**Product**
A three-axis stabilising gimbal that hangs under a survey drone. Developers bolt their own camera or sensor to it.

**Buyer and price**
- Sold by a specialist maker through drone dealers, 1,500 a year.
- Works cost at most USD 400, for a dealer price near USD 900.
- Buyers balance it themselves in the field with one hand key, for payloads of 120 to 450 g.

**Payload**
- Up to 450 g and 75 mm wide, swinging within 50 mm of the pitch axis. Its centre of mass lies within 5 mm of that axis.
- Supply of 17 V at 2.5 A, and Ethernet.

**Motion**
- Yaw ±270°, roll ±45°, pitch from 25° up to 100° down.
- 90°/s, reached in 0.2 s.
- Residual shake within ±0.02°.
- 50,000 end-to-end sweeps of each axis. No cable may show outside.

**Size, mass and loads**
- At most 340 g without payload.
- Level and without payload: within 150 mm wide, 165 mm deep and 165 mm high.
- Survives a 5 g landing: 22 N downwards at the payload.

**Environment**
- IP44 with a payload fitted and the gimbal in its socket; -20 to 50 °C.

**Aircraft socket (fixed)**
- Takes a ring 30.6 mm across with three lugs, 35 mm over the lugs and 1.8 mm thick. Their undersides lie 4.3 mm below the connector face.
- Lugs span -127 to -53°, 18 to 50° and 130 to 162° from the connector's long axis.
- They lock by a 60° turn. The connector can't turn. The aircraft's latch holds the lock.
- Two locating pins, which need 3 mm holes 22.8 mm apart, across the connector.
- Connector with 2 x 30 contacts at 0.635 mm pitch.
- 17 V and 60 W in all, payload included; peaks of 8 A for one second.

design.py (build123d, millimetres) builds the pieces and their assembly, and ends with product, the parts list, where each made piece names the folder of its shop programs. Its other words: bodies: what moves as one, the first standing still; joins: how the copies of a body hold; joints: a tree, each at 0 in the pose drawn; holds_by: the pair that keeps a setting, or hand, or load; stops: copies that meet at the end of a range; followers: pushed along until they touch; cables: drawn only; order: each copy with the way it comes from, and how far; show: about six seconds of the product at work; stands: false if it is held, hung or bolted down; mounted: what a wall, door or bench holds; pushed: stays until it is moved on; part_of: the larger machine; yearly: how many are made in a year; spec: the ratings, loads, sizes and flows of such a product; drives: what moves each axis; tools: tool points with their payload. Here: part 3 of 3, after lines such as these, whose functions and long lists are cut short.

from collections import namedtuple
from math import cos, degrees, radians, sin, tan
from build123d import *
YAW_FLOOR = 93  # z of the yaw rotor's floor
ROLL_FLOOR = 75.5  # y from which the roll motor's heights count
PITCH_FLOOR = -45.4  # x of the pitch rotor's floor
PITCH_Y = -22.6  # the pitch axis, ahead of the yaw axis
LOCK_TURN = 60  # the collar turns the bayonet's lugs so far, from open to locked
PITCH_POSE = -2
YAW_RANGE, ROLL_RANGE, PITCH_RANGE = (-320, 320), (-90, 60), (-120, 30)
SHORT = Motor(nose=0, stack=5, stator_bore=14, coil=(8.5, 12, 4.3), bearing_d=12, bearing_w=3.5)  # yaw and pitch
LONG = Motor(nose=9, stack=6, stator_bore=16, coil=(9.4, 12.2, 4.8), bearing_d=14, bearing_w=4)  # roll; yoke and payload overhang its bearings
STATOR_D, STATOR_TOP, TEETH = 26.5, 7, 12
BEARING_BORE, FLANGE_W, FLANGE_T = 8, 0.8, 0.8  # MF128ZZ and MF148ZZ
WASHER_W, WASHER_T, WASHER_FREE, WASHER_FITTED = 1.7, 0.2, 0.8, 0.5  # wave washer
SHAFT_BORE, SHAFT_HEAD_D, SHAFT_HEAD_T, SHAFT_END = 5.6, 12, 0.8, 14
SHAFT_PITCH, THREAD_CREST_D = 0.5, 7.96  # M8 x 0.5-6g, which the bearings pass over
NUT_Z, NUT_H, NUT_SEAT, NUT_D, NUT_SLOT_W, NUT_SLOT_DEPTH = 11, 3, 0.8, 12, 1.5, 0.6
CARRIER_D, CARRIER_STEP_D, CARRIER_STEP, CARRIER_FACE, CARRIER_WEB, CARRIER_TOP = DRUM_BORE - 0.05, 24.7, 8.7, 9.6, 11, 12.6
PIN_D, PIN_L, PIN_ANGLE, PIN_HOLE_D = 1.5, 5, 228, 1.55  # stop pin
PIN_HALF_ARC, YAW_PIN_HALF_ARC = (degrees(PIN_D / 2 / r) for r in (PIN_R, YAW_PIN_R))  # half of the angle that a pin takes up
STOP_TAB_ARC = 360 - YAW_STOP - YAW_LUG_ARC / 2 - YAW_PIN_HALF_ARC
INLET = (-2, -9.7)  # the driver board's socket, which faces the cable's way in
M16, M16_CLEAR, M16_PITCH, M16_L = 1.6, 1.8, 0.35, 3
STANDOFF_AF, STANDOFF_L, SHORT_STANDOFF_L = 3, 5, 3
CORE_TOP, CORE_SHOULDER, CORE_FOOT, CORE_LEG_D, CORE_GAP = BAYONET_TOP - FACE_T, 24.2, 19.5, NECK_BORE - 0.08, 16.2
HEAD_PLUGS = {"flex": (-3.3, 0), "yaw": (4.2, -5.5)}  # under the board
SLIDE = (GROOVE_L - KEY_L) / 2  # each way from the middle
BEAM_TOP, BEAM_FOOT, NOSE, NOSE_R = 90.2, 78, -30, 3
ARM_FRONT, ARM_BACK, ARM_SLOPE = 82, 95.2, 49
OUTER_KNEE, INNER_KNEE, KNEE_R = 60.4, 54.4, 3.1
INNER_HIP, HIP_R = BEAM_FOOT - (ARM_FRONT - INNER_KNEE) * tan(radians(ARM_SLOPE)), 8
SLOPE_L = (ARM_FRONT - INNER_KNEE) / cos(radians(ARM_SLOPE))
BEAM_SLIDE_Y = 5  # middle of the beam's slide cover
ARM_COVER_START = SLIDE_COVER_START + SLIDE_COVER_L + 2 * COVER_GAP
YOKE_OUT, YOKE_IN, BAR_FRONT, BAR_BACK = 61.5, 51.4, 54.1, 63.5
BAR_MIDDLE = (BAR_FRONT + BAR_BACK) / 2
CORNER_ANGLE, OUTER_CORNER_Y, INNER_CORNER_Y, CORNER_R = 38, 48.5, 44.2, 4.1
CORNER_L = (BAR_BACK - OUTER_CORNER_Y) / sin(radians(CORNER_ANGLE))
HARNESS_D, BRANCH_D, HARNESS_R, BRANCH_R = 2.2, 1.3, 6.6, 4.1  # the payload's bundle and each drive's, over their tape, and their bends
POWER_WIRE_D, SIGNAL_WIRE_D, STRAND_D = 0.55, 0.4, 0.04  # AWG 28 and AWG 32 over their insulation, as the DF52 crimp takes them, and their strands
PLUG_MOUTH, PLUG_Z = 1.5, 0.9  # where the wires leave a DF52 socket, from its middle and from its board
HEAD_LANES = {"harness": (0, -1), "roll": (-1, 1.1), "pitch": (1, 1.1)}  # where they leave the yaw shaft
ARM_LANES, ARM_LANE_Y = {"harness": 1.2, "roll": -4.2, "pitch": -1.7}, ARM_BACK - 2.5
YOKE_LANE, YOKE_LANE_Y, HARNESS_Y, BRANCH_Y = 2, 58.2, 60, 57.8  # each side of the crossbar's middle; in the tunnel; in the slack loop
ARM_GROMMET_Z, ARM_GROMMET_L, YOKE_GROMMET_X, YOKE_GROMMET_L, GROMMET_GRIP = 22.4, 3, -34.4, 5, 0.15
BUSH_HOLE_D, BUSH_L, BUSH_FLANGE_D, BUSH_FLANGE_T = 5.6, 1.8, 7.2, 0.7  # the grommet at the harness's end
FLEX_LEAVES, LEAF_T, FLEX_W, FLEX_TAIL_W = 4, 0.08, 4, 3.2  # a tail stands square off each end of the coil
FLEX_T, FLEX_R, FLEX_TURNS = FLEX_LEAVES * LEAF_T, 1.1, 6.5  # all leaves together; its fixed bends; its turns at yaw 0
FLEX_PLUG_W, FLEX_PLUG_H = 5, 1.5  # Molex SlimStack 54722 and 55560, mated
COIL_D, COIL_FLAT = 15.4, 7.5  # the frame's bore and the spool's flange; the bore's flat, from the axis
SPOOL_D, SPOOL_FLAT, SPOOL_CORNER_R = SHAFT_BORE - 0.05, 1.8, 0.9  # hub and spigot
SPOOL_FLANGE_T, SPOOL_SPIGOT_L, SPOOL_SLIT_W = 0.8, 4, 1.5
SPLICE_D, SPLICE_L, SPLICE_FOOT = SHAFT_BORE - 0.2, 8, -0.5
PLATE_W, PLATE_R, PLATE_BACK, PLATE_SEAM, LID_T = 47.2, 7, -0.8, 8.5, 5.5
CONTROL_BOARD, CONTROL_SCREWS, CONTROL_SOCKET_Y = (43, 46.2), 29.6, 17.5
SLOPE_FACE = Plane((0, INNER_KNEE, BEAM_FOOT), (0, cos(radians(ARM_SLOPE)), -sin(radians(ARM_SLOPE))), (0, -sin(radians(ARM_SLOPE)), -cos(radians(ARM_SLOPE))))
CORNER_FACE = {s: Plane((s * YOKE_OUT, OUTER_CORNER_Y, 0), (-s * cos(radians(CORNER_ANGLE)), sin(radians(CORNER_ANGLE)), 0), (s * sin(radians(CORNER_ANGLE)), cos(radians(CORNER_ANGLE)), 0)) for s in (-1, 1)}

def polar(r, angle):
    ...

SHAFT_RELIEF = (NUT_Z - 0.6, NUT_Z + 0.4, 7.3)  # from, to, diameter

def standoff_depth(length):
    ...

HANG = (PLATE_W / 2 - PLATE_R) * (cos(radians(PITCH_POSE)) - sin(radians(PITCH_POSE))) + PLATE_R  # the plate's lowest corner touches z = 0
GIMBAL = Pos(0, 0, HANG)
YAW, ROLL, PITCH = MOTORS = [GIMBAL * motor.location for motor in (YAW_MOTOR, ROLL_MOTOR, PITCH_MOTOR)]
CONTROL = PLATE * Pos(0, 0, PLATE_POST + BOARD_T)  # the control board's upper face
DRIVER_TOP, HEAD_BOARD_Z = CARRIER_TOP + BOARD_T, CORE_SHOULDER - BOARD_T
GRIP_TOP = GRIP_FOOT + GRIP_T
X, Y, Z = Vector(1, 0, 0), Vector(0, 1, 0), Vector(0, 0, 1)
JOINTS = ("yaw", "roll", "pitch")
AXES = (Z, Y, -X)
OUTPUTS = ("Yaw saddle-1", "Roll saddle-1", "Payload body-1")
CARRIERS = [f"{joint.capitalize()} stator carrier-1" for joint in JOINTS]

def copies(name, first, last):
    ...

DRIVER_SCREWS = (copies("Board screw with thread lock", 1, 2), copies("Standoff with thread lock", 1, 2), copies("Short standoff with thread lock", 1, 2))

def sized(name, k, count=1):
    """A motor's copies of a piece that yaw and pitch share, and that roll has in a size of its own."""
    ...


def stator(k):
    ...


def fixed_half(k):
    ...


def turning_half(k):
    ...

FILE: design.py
def motor_joins(k):
    return [
        *[[copy, CARRIERS[k - 1], "glue"] for copy in (*sized("Motor stator", k), *sized("Bearing outer ring", k, 2), f"Stop pin-{k}", f"Thermal pad-{k}")],
        *[[copy, OUTPUTS[k - 1], "glue"] for copy in (*sized("Motor rotor", k), *sized("Hollow shaft", k))],
        [f"Preload nut-{k}", *sized("Hollow shaft", k), "glue"], [f"Encoder magnet-{k}", f"Preload nut-{k}", "glue"], [*sized("Motor windings", k), f"Driver board-{k}", "solder"],
    ]


def put(names, way, travel=20):
    return {"put": [names] if isinstance(names, str) else names, "from": list(way), "travel": travel}


def motor_steps(k):
    """A motor is built, preloaded and calibrated on the bench before it goes into its drum."""
    up = AXES[k - 1]
    lower, upper = map(list, zip(sized("Bearing inner ring", k, 2), sized("Bearing outer ring", k, 2)))
    return [
        {"put": [OUTPUTS[k - 1]]}, put(sized("Hollow shaft", k), -up, 35), put(sized("Motor rotor", k), up), put(lower, up, 30),
        {"group": f"stator {k}", "steps": [
            {"put": [CARRIERS[k - 1]]}, put(f"Stop pin-{k}", -up, 25), *[put("Yaw stop ring-1", -up), put("Stop ring seat-1", -up)] * (k == 1), put(stator(k), -up, 30)]},
        put(f"@stator {k}", up, 30), put(sized("Bearing spacer", k), up, 25), put(sized("Wave washer", k), up), put(upper, up), put(f"Preload nut-{k}", up), put(f"Encoder magnet-{k}", up),
        put(f"Thermal pad-{k}", up), put(f"Driver board-{k}", up), put(DRIVER_SCREWS[k - 1], up),
    ]


def way(body, place, *points):
    """Points of a cable on a body, each a spot and a heading in the frame of place."""
    return [[body, [round(v, 2) for v in (place * Pos(spot)).position], [round(v, 3) for v in ((place * Pos(heading)).position - place.position).normalized()]] for spot, heading in points]


PLUG_LEVEL = HEAD_BOARD_Z - PLUG_Z
DRIVER_PLUG = (INLET[0], INLET[1] - PLUG_MOUTH, DRIVER_TOP + PLUG_Z)
LOOP_R, LOOP_MIDDLE = HARNESS_R, 16  # the slack loops roll along beam and crossbar
LOOP_IN = LOOP_R * cos(radians(45))


def down_the_arm(name, height):
    """From the splice in the yaw shaft, round the slack loop in the beam, and down to the roll drum"""
    (x, y), side = HEAD_LANES[name], ARM_LANES[name]
    return [
        *way("yaw rotor", GIMBAL, ((x, y, YAW_FLOOR + SPLICE_FOOT), -Z), ((x, y, height + LOOP_R), -Z), ((x - LOOP_IN, y - LOOP_IN, height), -X - Y)),
        *way("yaw arm", GIMBAL, ((x - LOOP_R, y - 2 * LOOP_IN, height), -Y), ((x - LOOP_R, -LOOP_MIDDLE, height), -Y), ((x, -LOOP_MIDDLE - LOOP_R, height), X), ((x + LOOP_R, -LOOP_MIDDLE, height), Y),
             ((x + LOOP_R, LOOP_MIDDLE, height), Y), ((side, ARM_COVER_START - 2, height), Y), ((side, INNER_KNEE - 5, height), Y)),
        *way("yaw arm", GIMBAL * SLOPE_FACE.location, ((7, side, -6.2), X), ((SLOPE_L - 7, side, -6.2), X)),
        *way("yaw arm", GIMBAL, ((side, ARM_FRONT + 7, INNER_HIP - 6), -Z), ((side, ARM_LANE_Y, ARM_GROMMET_Z + ARM_GROMMET_L), -Z), ((side, ARM_LANE_Y, ARM_GROMMET_Z), -Z)),
    ]


def along_the_yoke(x, depth, side):
    """Through the roll shaft, round the slack loop in the crossbar, and along the driven side to the pitch drum"""
    return [
        *way("yaw arm", GIMBAL, ((x, ARM_LANE_Y, HARNESS_R), -Z), ((x, ARM_LANE_Y - HARNESS_R, 0), -Y)),
        *way("roll rotor", GIMBAL, ((x, depth + LOOP_R, 0), -Y), ((x + LOOP_IN, depth, -LOOP_IN), X - Z)),
        *way("yoke", GIMBAL, ((x + 2 * LOOP_IN, depth, -LOOP_R), X), ((LOOP_MIDDLE, depth, -LOOP_R), X), ((LOOP_MIDDLE + LOOP_R, depth, 0), Z), ((LOOP_MIDDLE, depth, LOOP_R), -X), ((-LOOP_MIDDLE, depth, LOOP_R), -X),
             ((YOKE_GROMMET_X + 2, YOKE_LANE_Y, side), -X), ((YOKE_GROMMET_X - YOKE_GROMMET_L, YOKE_LANE_Y, side), -X)),
        *way("yoke", GIMBAL * CORNER_FACE[-1].location, ((CORNER_L / 2, -side, -4.7), -X)),
        *way("yoke", GIMBAL, ((-57, INNER_CORNER_Y - 6, side), -Y), ((-57, PITCH_Y + 36, side), -Y)),
        *way("yoke", PITCH, ((-side, -22.5, 13.9), (0, 1, 0.15))),
    ]


def yaw_flex():
    """From its plug round a service fold on the grip, down through the grip's notch, round the coil, and down the spool's flat to the splice"""
    plug_x, plug_z, fold_z = HEAD_PLUGS["flex"][0] - FLEX_PLUG_W / 2, HEAD_BOARD_Z - FLEX_PLUG_H - FLEX_T / 2, GRIP_TOP + FLEX_T / 2
    fold_x, outer_x, inner_x = plug_x - 2 * FLEX_R, COIL_FLAT - FLEX_T / 2, -SPOOL_FLAT - FLEX_T / 2
    z, corner = SHAFT_END + SPOOL_FLANGE_T + FLEX_W / 2, FLEX_TAIL_W / 2
    outer_r, inner_r, angles = (COIL_D - FLEX_T) / 2, (SPOOL_D + FLEX_T) / 2, range(60, round(360 * FLEX_TURNS), 60)
    coil = [((*polar(outer_r + (inner_r - outer_r) * a / angles[-1], a), z), polar(1, a + 90)) for a in angles]
    return [
        *way("head", YAW, ((plug_x, 0, plug_z), -X), ((fold_x, 0, fold_z + 2 * FLEX_R), -X), ((fold_x - FLEX_R, 0, fold_z + FLEX_R), -Z), ((fold_x, 0, fold_z), X),
             ((outer_x - FLEX_R, 0, fold_z), X), ((outer_x, 0, fold_z - FLEX_R), -Z), ((outer_x, 0, z + corner), -Z), ((outer_x, corner, z), (-corner, outer_x, 0)), *coil[:len(coil) // 2]),
        *way("yaw rotor", YAW, *coil[len(coil) // 2:], ((inner_x, corner, z), -Y), ((inner_x, 0, z - corner), -Z), ((inner_x, 0, SHAFT_END - SPOOL_SPIGOT_L), -Z), ((inner_x / 2, 0, SPLICE_FOOT + SPLICE_L), -Z)),
    ]


PAYLOAD_HARNESS = [
    *down_the_arm("harness", 85.4),
    *along_the_yoke(0.9, HARNESS_Y, -YOKE_LANE),
    *way("yoke", PITCH, ((3.2, -12.5, 15.6), (0, 1, 0.1)), ((1.8, -5.2, 15.8), (-0.3, 1, 0)), ((0, 1.2, 9.2), -Z)),
    *way("payload plate", CONTROL, ((0, 0, -BUSH_L), Z), ((0, 0, -0.6), Z), ((0, HARNESS_R, HARNESS_R - 0.6), Y), ((0, CONTROL_SOCKET_Y - PLUG_MOUTH, PLUG_Z + 0.4), (0, 1, -0.4))),
]
# The yaw drive's cable lies in a service loop, so that the head board can be plugged in above the bayonet ring
YAW_BRANCH = way(
    "head", YAW, ((HEAD_PLUGS["yaw"][0], HEAD_PLUGS["yaw"][1] + PLUG_MOUTH, PLUG_LEVEL), Y), ((1.9, 2.9, 21.6), (0, 1, -0.1)), ((6, 7, 21), (1, 0, -0.05)), ((10.1, 2.9, 20.7), (0, -1, -0.1)),
    ((10.3, -1.6, 18.2), (-0.1, -0.6, -0.8)), ((8.5, -5.9, 15.7), (-0.55, -0.85, 0)),
    ((INLET[0] + 2 * BRANCH_R, DRIVER_PLUG[1], 15.6), -Y), ((INLET[0] + BRANCH_R, DRIVER_PLUG[1] - BRANCH_R, 15.1), (-1, 0, -0.1)), (DRIVER_PLUG, Y))
ROLL_BRANCH = [
    *down_the_arm("roll", 83.1),
    *way("yaw arm", ROLL, (DRIVER_PLUG, Y)),
]
PITCH_BRANCH = [
    *down_the_arm("pitch", 81.5),
    *along_the_yoke(-1.1, BRANCH_Y, YOKE_LANE),
    *way("yoke", PITCH, (DRIVER_PLUG, Y)),
]

PAYLOAD_CENTRE = [(PITCH_FLOOR + PLATE_SEAM + LID_T + YOKE_IN) / 2, PITCH_Y, HANG]  # on the pitch axis, midway between plate and idler
ALUMINIUM, SHEET, BLACK, GLOSS_BLACK = "aluminium 6061-T6", "aluminium 5052-H32", "#26262a anodised", "#202023 anodised"
MOTOR, ROLL_MOTOR_UNIT = (f"frameless outer-rotor gimbal motor {STATOR_D} x {motor.stack}, bore {motor.stator_bore}, 12 slots, 14 poles, 17 V, 10 ohm, 0.14 N m at stall, class H wire, N42SH magnets, terminal pins"
                          for motor in (SHORT, LONG))
BEARING = "flanged ball bearing MF128ZZ 8 x 12 x 3.5, stainless"
ROLL_BEARING = "flanged ball bearing MF148ZZ 8 x 14 x 4, stainless"
HARNESS_UNIT = (f"cable assembly, flat flex to three unjacketed bundles of PFA leads {POWER_WIRE_D} and {SIGNAL_WIRE_D} across, "
                f"stranded from {STRAND_D} hard copper-tin alloy of 800 MPa, with a potted splice {SPLICE_D:g} x {SPLICE_L}")
AIRCRAFT_SOCKET = "board-to-board socket 2 x 30, 0.635 mm pitch, 0.5 A a contact"
PAYLOAD_CONNECTOR = "wire-to-board header 2 x 10, 1 mm pitch, 1 A a contact"
DATA_CONNECTOR = "flat cable socket 24 way, 0.5 mm pitch, upright"


def made(folder, material=ALUMINIUM, finish=BLACK, **more):
    return {"folder": folder, "material": material, "finish": finish, **more}


def fine_thread(male, start, end):
    return [{"male": male, "d": BEARING_BORE, "pitch": SHAFT_PITCH, "from": [0, 0, start], "to": [0, 0, end]}]


def small_thread(male, start, end):
    return {"male": male, "d": M16, "pitch": M16_PITCH, "from": [0, 0, start], "to": [0, 0, end]}


def flat_screw(finish):
    return {"bought": f"countersunk precision screw M1.6 x {M16_L}, JIS B1111 no. 0", "material": "stainless steel", "finish": finish, "grams": 0.05, "threads": [small_thread(True, -0.5, -M16_L)]}


def hexagon_standoff(length, grams):
    return {"bought": f"hexagon standoff M1.6 x {length}, male and female", "material": "brass", "finish": "nickel", "grams": grams,
            "threads": [small_thread(True, 0, -M16_L), small_thread(False, length, length - standoff_depth(length))]}


def wave_washer(motor):
    bore = motor.bearing_d + 0.2
    return {"bought": f"wave washer {bore:g} x {bore + 2 * WASHER_W:g} x {WASHER_T}, {WASHER_FREE} free", "material": "stainless spring steel 301", "finish": "steel", "grams": 0.13, "flexible": True}


product = {
    "name": "Three-axis payload gimbal",
    "yearly": 1500,
    "pieces": {
        "Bayonet core": made("bayonet_core"),
        "Head frame": made("head_frame"),
        "Collar": made("collar"),
        "Bayonet ring": made("bayonet_ring", "stainless steel 303", "stainless steel"),
        "Bayonet plate": made("bayonet_plate", "stainless steel 304", "stainless steel"),
        "Head seal": made("head_seal", "silicone", "black rubber"),
        "Head board": made("head_board", "FR4", "black plastic"),
        "Harness grip": made("harness_grip", SHEET, "aluminium"),
        "Flex spool": made("flex_spool"),
        "Stop ring seat": made("stop_ring_seat", "phenolic laminate", "brown plastic"),
        "Yaw saddle": made("yaw_saddle"),
        "Yaw stop ring": made("yaw_stop_ring", "stainless steel 304", "stainless steel"),
        "Yaw arm": made("yaw_arm"),
        "Arm cover": made("arm_cover", SHEET, GLOSS_BLACK),
        "Roll cover": made("roll_cover", SHEET, GLOSS_BLACK),
        "Roll saddle": made("roll_saddle"),
        "Yoke": made("yoke"),
        "Pitch cover": made("pitch_cover", "PBT-GF30", "#202023 plastic"),
        "Idler cover": made("idler_cover", SHEET, GLOSS_BLACK),
        "Yaw cap": made("yaw_cap"),
        "Roll cap": made("roll_cap"),
        "Arm grommet": made("arm_grommet", "silicone", "black rubber"),
        "Yoke grommet": made("yoke_grommet", "silicone", "black rubber"),
        "Slide cover": made("slide_cover", "PBT-GF30", "#202023 plastic"),
        "Yaw film": made("yaw_film", "PET", "#2a2a30 plastic"),
        "Roll film": made("roll_film", "PET", "#141c2a plastic"),
        "Pull tab": made("pull_tab", "PET", "#6fe0f5 plastic"),
        "Payload body": made("payload_body"),
        "Payload lid": made("payload_lid"),
        "Payload gasket": made("payload_gasket", "silicone", "black rubber"),
        "Control board": made("control_board", "FR4", "black plastic"),
        "Plate grommet": made("plate_grommet", "silicone", "black rubber"),
        **{f"{joint.capitalize()} stator carrier": made(f"{joint}_stator_carrier") for joint in JOINTS},
        "Hollow shaft": made("hollow_shaft", "stainless steel 303", "stainless steel", threads=fine_thread(True, SHAFT_END, SHAFT_RELIEF[1])),
        "Roll hollow shaft": made("roll_hollow_shaft", "stainless steel 303", "stainless steel", threads=fine_thread(True, SHAFT_END, SHAFT_RELIEF[1])),
        "Bearing spacer": made("bearing_spacer", "stainless steel 303", "stainless steel"),
        "Roll bearing spacer": made("roll_bearing_spacer", "stainless steel 303", "stainless steel"),
        "Preload nut": made("preload_nut", "brass C360", "brass", threads=fine_thread(False, 0, NUT_H)),
        "Driver board": made("driver_board", "FR4", "black plastic"),
        "Motor stator": {"bought": MOTOR, "material": "laminated silicon steel", "finish": "steel", "grams": 7.9},
        "Motor windings": {"bought": MOTOR, "material": "copper", "finish": "copper", "grams": 5.2},
        "Motor terminal block": {"bought": MOTOR, "material": "PPS plastic", "finish": "black plastic", "grams": 0.03},
        "Motor rotor": {"bought": MOTOR, "material": "steel ring with neodymium magnets", "finish": "nickel", "grams": 6.7},
        "Roll motor stator": {"bought": ROLL_MOTOR_UNIT, "material": "laminated silicon steel", "finish": "steel", "grams": 9},
        "Roll motor windings": {"bought": ROLL_MOTOR_UNIT, "material": "copper", "finish": "copper", "grams": 5.6},
        "Roll motor terminal block": {"bought": ROLL_MOTOR_UNIT, "material": "PPS plastic", "finish": "black plastic", "grams": 0.03},
        "Roll motor rotor": {"bought": ROLL_MOTOR_UNIT, "material": "steel ring with neodymium magnets", "finish": "nickel", "grams": 7.9},
        "Bearing inner ring": {"bought": BEARING, "material": "stainless steel", "finish": "steel", "grams": 0.4},
        "Bearing outer ring": {"bought": BEARING, "material": "stainless steel", "finish": "steel", "grams": 0.75},
        "Roll bearing inner ring": {"bought": ROLL_BEARING, "material": "stainless steel", "finish": "steel", "grams": 0.6},
        "Roll bearing outer ring": {"bought": ROLL_BEARING, "material": "stainless steel", "finish": "steel", "grams": 1.8},
        "Wave washer": wave_washer(SHORT),
        "Roll wave washer": wave_washer(LONG),
        "Idler bearing": {"bought": "ball bearing MR126-2RS 6 x 12 x 4, stainless", "material": "stainless steel", "finish": "blackened steel", "grams": 1.7},
        "Encoder magnet": {"bought": "ring magnet 14 x 10 x 2, magnetised across, neodymium", "material": "neodymium magnet", "finish": "nickel", "grams": 1.1},
        "Thermal pad": {"bought": "thermal pad 7 x 6 x 2, 3 W/mK, adhesive on one side", "material": "silicone", "finish": "grey rubber", "grams": 0.2},
        "Harness splice": {"bought": HARNESS_UNIT, "material": "epoxy resin", "finish": "black plastic", "grams": 0.4},
        "Aircraft socket": {"bought": AIRCRAFT_SOCKET, "material": "LCP plastic", "finish": "#5a6070 plastic", "grams": 1.3},
        "Aircraft socket contacts": {"bought": AIRCRAFT_SOCKET, "material": "phosphor bronze", "finish": "gold", "grams": 0.2},
        "Payload socket": {"bought": PAYLOAD_CONNECTOR, "material": "PA6", "finish": "#f0e8d8 plastic", "grams": 0.3},
        "Payload socket contacts": {"bought": PAYLOAD_CONNECTOR, "material": "phosphor bronze", "finish": "gold", "grams": 0.15},
        "Data socket": {"bought": DATA_CONNECTOR, "material": "LCP plastic", "finish": "#303338 plastic", "grams": 0.25},
        "Data socket clips": {"bought": DATA_CONNECTOR, "material": "phosphor bronze", "finish": "nickel", "grams": 0.15},
        "Stop pin": {"bought": f"hardened dowel pin ISO 8734 C, 1.5 x {PIN_L}", "material": "stainless steel 420, hardened", "finish": "steel", "grams": 0.07},
        "Board screw with thread lock": {"bought": "ISO7045 M1.6x3", "material": "stainless steel A2", "finish": "blackened steel"},
        "Head screw with thread lock": {"bought": "ISO4762 M2x8", "finish": "stainless steel"},
        "Face screw with thread lock": flat_screw("stainless steel"),
        "Cover screw with thread lock": flat_screw("blackened steel"),
        "Standoff with thread lock": hexagon_standoff(STANDOFF_L, 0.33),
        "Short standoff with thread lock": hexagon_standoff(SHORT_STANDOFF_L, 0.21),
        "Motor screw with thread lock": {"bought": "ISO4762 M2x5", "finish": "stainless steel"},
        "Clamp screw with thread lock": {"bought": "ISO4762 M2x8", "material": "stainless steel A2", "finish": "blackened steel"},
        "Lid screw with thread lock": {"bought": "ISO4762 M2x8", "material": "stainless steel A2", "finish": "blackened steel"},
    },
    "bodies": {
        "head": ["Bayonet core-1", "Head frame-1", *fixed_half(1)],
        "lock ring": ["Collar-1", "Bayonet ring-1", "Head seal-1"],
        "yaw stop": ["Yaw stop ring-1"],
        "yaw rotor": [*turning_half(1), "Flex spool-1", "Harness splice-1", "Yaw cap-1", "Yaw film-1", *copies("Pull tab", 1, 2), *copies("Clamp screw with thread lock", 1, 4)],
        "yaw arm": ["Yaw arm-1", "Arm cover-1", "Roll cover-1", "Slide cover-1", "Arm grommet-1", *fixed_half(2), *copies("Motor screw with thread lock", 1, 3), *copies("Cover screw with thread lock", 1, 2)],
        "roll rotor": [*turning_half(2), "Roll cap-1", "Roll film-1", *copies("Pull tab", 3, 4), *copies("Clamp screw with thread lock", 5, 8)],
        "yoke": ["Yoke-1", "Pitch cover-1", "Idler cover-1", "Idler bearing-1", "Slide cover-2", "Yoke grommet-1", *fixed_half(3), *copies("Motor screw with thread lock", 4, 6), *copies("Cover screw with thread lock", 3, 4)],
        "payload plate": [*turning_half(3), "Payload lid-1", "Payload gasket-1", "Control board-1", "Payload socket-1", "Payload socket contacts-1", "Data socket-1", "Data socket clips-1",
                          "Plate grommet-1", *copies("Board screw with thread lock", 6, 9), *copies("Lid screw with thread lock", 1, 4)],
    },
    "joins": [
        *motor_joins(1), *motor_joins(2), *motor_joins(3),
        ["Payload gasket-1", "Payload lid-1", "glue"], ["Idler bearing-1", "Yoke-1", "glue"], ["Arm grommet-1", "Yaw arm-1", "glue"], ["Yoke grommet-1", "Yoke-1", "press"],
        ["Plate grommet-1", "Control board-1", "press"], ["Stop ring seat-1", "Motor stator-1", "glue"], ["Head seal-1", "Collar-1", "glue"],
        # The spool is set in low-strength retaining compound, and the splice in MS polymer sealant. The flex's ends are stuck on their flats with acrylic transfer adhesive.
        *[[copy, "Hollow shaft-1", "glue"] for copy in ("Flex spool-1", "Harness splice-1")],
        # The arm cover is bonded for good with structural epoxy. The other covers lie in a bed of adhesive MS polymer sealant, which is cut for service.
        *[[cover, "Yaw arm-1", "glue"] for cover in ("Arm cover-1", "Roll cover-1", "Slide cover-1")],
        *[[cover, "Yoke-1", "glue"] for cover in ("Pitch cover-1", "Idler cover-1", "Slide cover-2")],
        ["Yaw film-1", "Yaw saddle-1", "glue"], ["Roll film-1", "Roll saddle-1", "glue"],
        *[[tab, "Yaw film-1", "glue"] for tab in copies("Pull tab", 1, 2)], *[[tab, "Roll film-1", "glue"] for tab in copies("Pull tab", 3, 4)],
        ["Aircraft socket-1", "Head board-1", "solder"], ["Aircraft socket contacts-1", "Head board-1", "solder"], ["Payload socket-1", "Control board-1", "solder"], ["Data socket-1", "Control board-1", "solder"],
    ],
    "joints": [
        {"name": "lock", "type": "hinge", "on": "head", "moves": "lock ring", "at": [0, 0, HANG + YAW_FLOOR + CORE_SHOULDER], "axis": Z, "range": [0, LOCK_TURN], "holds_by": ["Bayonet ring-1", "Bayonet core-1"]},
        {"name": "yaw", "type": "hinge", "on": "head", "moves": "yaw rotor", "at": [0, 0, HANG + YAW_FLOOR], "axis": Z, "range": YAW_RANGE},
        {"name": "yaw stop", "type": "hinge", "on": "head", "moves": "yaw stop", "at": [0, 0, HANG + YAW_FLOOR + CARRIER_STEP], "axis": Z,
         "range": [s * (180 - STOP_TAB_ARC / 2 - YAW_PIN_HALF_ARC) for s in (-1, 1)]},
        {"name": "yaw balance", "type": "slide", "on": "yaw rotor", "moves": "yaw arm", "at": [0, 0, HANG + (BEAM_TOP + BEAM_FOOT) / 2], "axis": Y,
         "range": [-BEAM_SLIDE_Y - SLIDE, SLIDE - BEAM_SLIDE_Y], "holds_by": ["Yaw cap-1", "Yaw arm-1"]},
        {"name": "roll", "type": "hinge", "on": "yaw arm", "moves": "roll rotor", "at": [0, ROLL_FLOOR, HANG], "axis": Y, "range": ROLL_RANGE},
        {"name": "roll balance", "type": "slide", "on": "roll rotor", "moves": "yoke", "at": [0, BAR_MIDDLE, HANG], "axis": X,
         "range": [-SLIDE, SLIDE], "holds_by": ["Roll cap-1", "Yoke-1"]},
        {"name": "pitch", "type": "hinge", "on": "yoke", "moves": "payload plate", "at": [PITCH_FLOOR, PITCH_Y, HANG], "axis": -X, "range": [a - PITCH_POSE for a in PITCH_RANGE]},
    ],
    "stops": [
        *[{"joint": "lock", "at": at, "between": ["Bayonet ring-1", "Head frame-1"]} for at in (0, LOCK_TURN)],
        *[{"joint": "yaw balance", "at": s * SLIDE - BEAM_SLIDE_Y, "between": ["Yaw cap-1", "Slide cover-1"]} for s in (-1, 1)],
        *[{"joint": "roll balance", "at": s * SLIDE, "between": ["Roll cap-1", "Slide cover-2"]} for s in (-1, 1)],
    ],
    "followers": [{"joint": "yaw stop", "between": ["Yaw stop ring-1", "Yaw saddle-1"], "pushed": True}],
    # Direct drives. The torques follow from the motor's size and hold at 17 V; the peak is 0.11 N m at 13.6 V.
    "drives": [{"joint": joint, "by": [*sized("Motor stator", k), *sized("Motor rotor", k)], "rated": 0.06, "peak": 0.14, "speed": 90, "brake": False} for k, joint in enumerate(JOINTS, 1)],
    "tools": [{"on": "Payload lid-1", "at": PAYLOAD_CENTRE, "payload_kg": 0.45}],

    # Supply: the aircraft gives 13.6 or 17 V, 4 A, through sixteen contacts of the aircraft socket (8 A) to the head board, whose copper bears the 7.7 A of all peaks together.
    # The gimbal's controller reads the payload's current and each drive's, and keeps their lasting sum under the aircraft's 4 A; a drive has its peak for a second at most.
    # VIN 17 V, 2.6 A, fuse 3.5 A: payload harness to the control board's shunt and load switch, and on to the payload socket. Two AWG 28 each way; CAN and Ethernet in three AWG 32 pairs; serial line, time pulse and drive bus in five single AWG 32.
    # VIN 17 V, 0.31 A a motor at rated torque (0.73 A in its windings) and 1.7 A at peak: yaw, roll and pitch each have a 2 A fuse and a branch of their own, AWG 28 and the drive bus, to the socket of their driver board.
    # 3.3 V, 20 mA: a regulator on each driver board feeds its controller, its thermistor and the encoder's two Hall sensors.
    # 3.3 V, 100 mA: a step-down converter on the control board feeds the gimbal's controller, the inertial sensor and the CAN link.
    # Each driver board's bridge feeds its windings through their three pins. Its controller reads the phase currents, the supply and the thermistor, works out the windings' heat from their resistance,
    # and cuts the current back on stall or heat. There is no brake or stop button.
    # The yaw flex carries the payload harness and the roll and pitch branches from the head board to the splice. Its four polyimide leaves have 35 um rolled, annealed copper in their middle planes:
    # the eleven signals, ground (6 A at peak), the payload's VIN, and the roll and pitch drives' VIN. They lie loose in the coil, each 4 mm longer than the one inside it, and are laminated at the plug and the splice.
    # The flex ends in a SlimStack plug, 2 x 20 at 0.5 A a contact, which its tail lets in one way only: 14 for ground, 7 for the payload, 4 for each drive, 11 for signals.
    # The payload harness and the roll and pitch branches have no jacket or lay. PTFE tape, 0.05 thick, binds each bundle and guards it at every edge and grommet.
    # The tape is left off along the bores of the roll and pitch shafts, where the wires lie loose and each takes the joint's twist by itself.
    # All other plugs are keyed DF52 crimp housings, one wire to a contact. The plugs aren't drawn, nor the wires fanning out into them
    "cables": [
        {"d": HARNESS_D, "finish": "black plastic", "through": PAYLOAD_HARNESS},
        {"d": BRANCH_D, "finish": "grey rubber", "through": YAW_BRANCH},
        *[{"d": BRANCH_D, "finish": "grey plastic", "through": branch} for branch in (ROLL_BRANCH, PITCH_BRANCH)],
        {"d": FLEX_T, "finish": "#c87820 plastic", "through": yaw_flex()},
    ],
    # The flex is wound tight on its spool and banded on the bench. With yaw at 0 and the spool's flat opposite the frame's, it is let out to its six and a half turns, stuck down and shut in by the grip.
    # The round cables' far ends are bare crimps, which are threaded on from the head as each link is added, and are clicked into their housings last.
    # The arm and yoke grommets are set with roll, and the plate grommet with pitch, in the middle of its range and the wires straight, so that they twist as far each way.
    "order": [
        {"put": ["Yaw arm-1"]}, {"put": ["Arm cover-1"], "path": [[0, -3, 0], [0, -25, -4]]},
        {"group": "head", "steps": [
            *motor_steps(1), put("Harness splice-1", Z), put("Flex spool-1", Z), put("Yaw film-1", -Z), put("Pull tab-1", -Z), put("Pull tab-2", Z, 5),
            put("Head frame-1", Z), put(copies("Head screw with thread lock", 1, 3), Z), put("Harness grip-1", Z), put(copies("Cover screw with thread lock", 5, 6), Z),
            put("Collar-1", Z), put("Head seal-1", Z), put("Bayonet ring-1", Z),
            {"group": "core", "steps": [
                {"put": ["Bayonet core-1"]},
                {"group": "head board", "steps": [{"put": ["Head board-1"]}, put(["Aircraft socket-1", "Aircraft socket contacts-1"], Z)]},
                put("@head board", -Z), put(copies("Board screw with thread lock", 3, 5), -Z)]},
            put("@core", Z), put(copies("Head screw with thread lock", 4, 7), Z), put("Bayonet plate-1", Z), put(copies("Face screw with thread lock", 1, 2), Z)]},
        put("@head", Z), put("Slide cover-1", -Z), put("Yaw cap-1", -Z), put(copies("Clamp screw with thread lock", 1, 4), -Z),
        {"group": "roll motor", "steps": [*motor_steps(2), put("Roll film-1", -Y), put("Pull tab-3", Y, 5), put("Pull tab-4", -Y)]},
        put("@roll motor", -Y, 25), put(copies("Motor screw with thread lock", 1, 3), Y),
        {"group": "yoke", "steps": [
            {"put": ["Yoke-1"]}, put("Idler bearing-1", X), {"put": ["Idler cover-1"], "path": [[2, 0, 0], [25, 5, 0]]},
            {"group": "pitch motor", "steps": motor_steps(3)},
            put("@pitch motor", X, 25), put(copies("Motor screw with thread lock", 4, 6), -X)]},
        put("@yoke", -Y), put("Yoke grommet-1", -X, 35), put("Slide cover-2", -Y), put("Roll cap-1", -Y), put(copies("Clamp screw with thread lock", 5, 8), -Y),
        put("Arm grommet-1", Y), put("Roll cover-1", Y), put(copies("Cover screw with thread lock", 1, 2), Y), put("Pitch cover-1", -X, 25), put(copies("Cover screw with thread lock", 3, 4), -X),
        {"group": "control board", "steps": [{"put": ["Control board-1"]}, put(["Payload socket-1", "Payload socket contacts-1"], X), put(["Data socket-1", "Data socket clips-1"], X)]},
        put("@control board", X), put(copies("Board screw with thread lock", 6, 9), X), put("Plate grommet-1", X),
        put("Payload lid-1", X), put(copies("Lid screw with thread lock", 1, 4), X), put("Payload gasket-1", X),
    ],
    "show": [
        {"move": {"lock": LOCK_TURN}, "seconds": 0.6},
        {"move": {"pitch": -88}, "seconds": 1},
        {"move": {"yaw": 150, "pitch": 25}, "seconds": 1.5},
        {"move": {"yaw": 0, "roll": -45, "pitch": -40}, "seconds": 1.5},
        {"move": {"yaw": -70, "roll": 35, "pitch": 0}, "seconds": 1},
        {"move": {"yaw": 0, "roll": 0}, "seconds": 1},
    ],
    "stands": False,
    "mounted": ["Bayonet core-1"],
    "part_of": "drone",
    # IP44 holds with a payload bolted on the gasket and the head in its socket. The load is the full payload in a 5 g landing.
    "spec": {"grams": 340, "volts": 17, "watts": 60, "ip": 44, "celsius": [-20, 50], "loads": [{"on": "Payload lid-1", "newtons": 22, "way": -Z, "at": PAYLOAD_CENTRE}]},
}
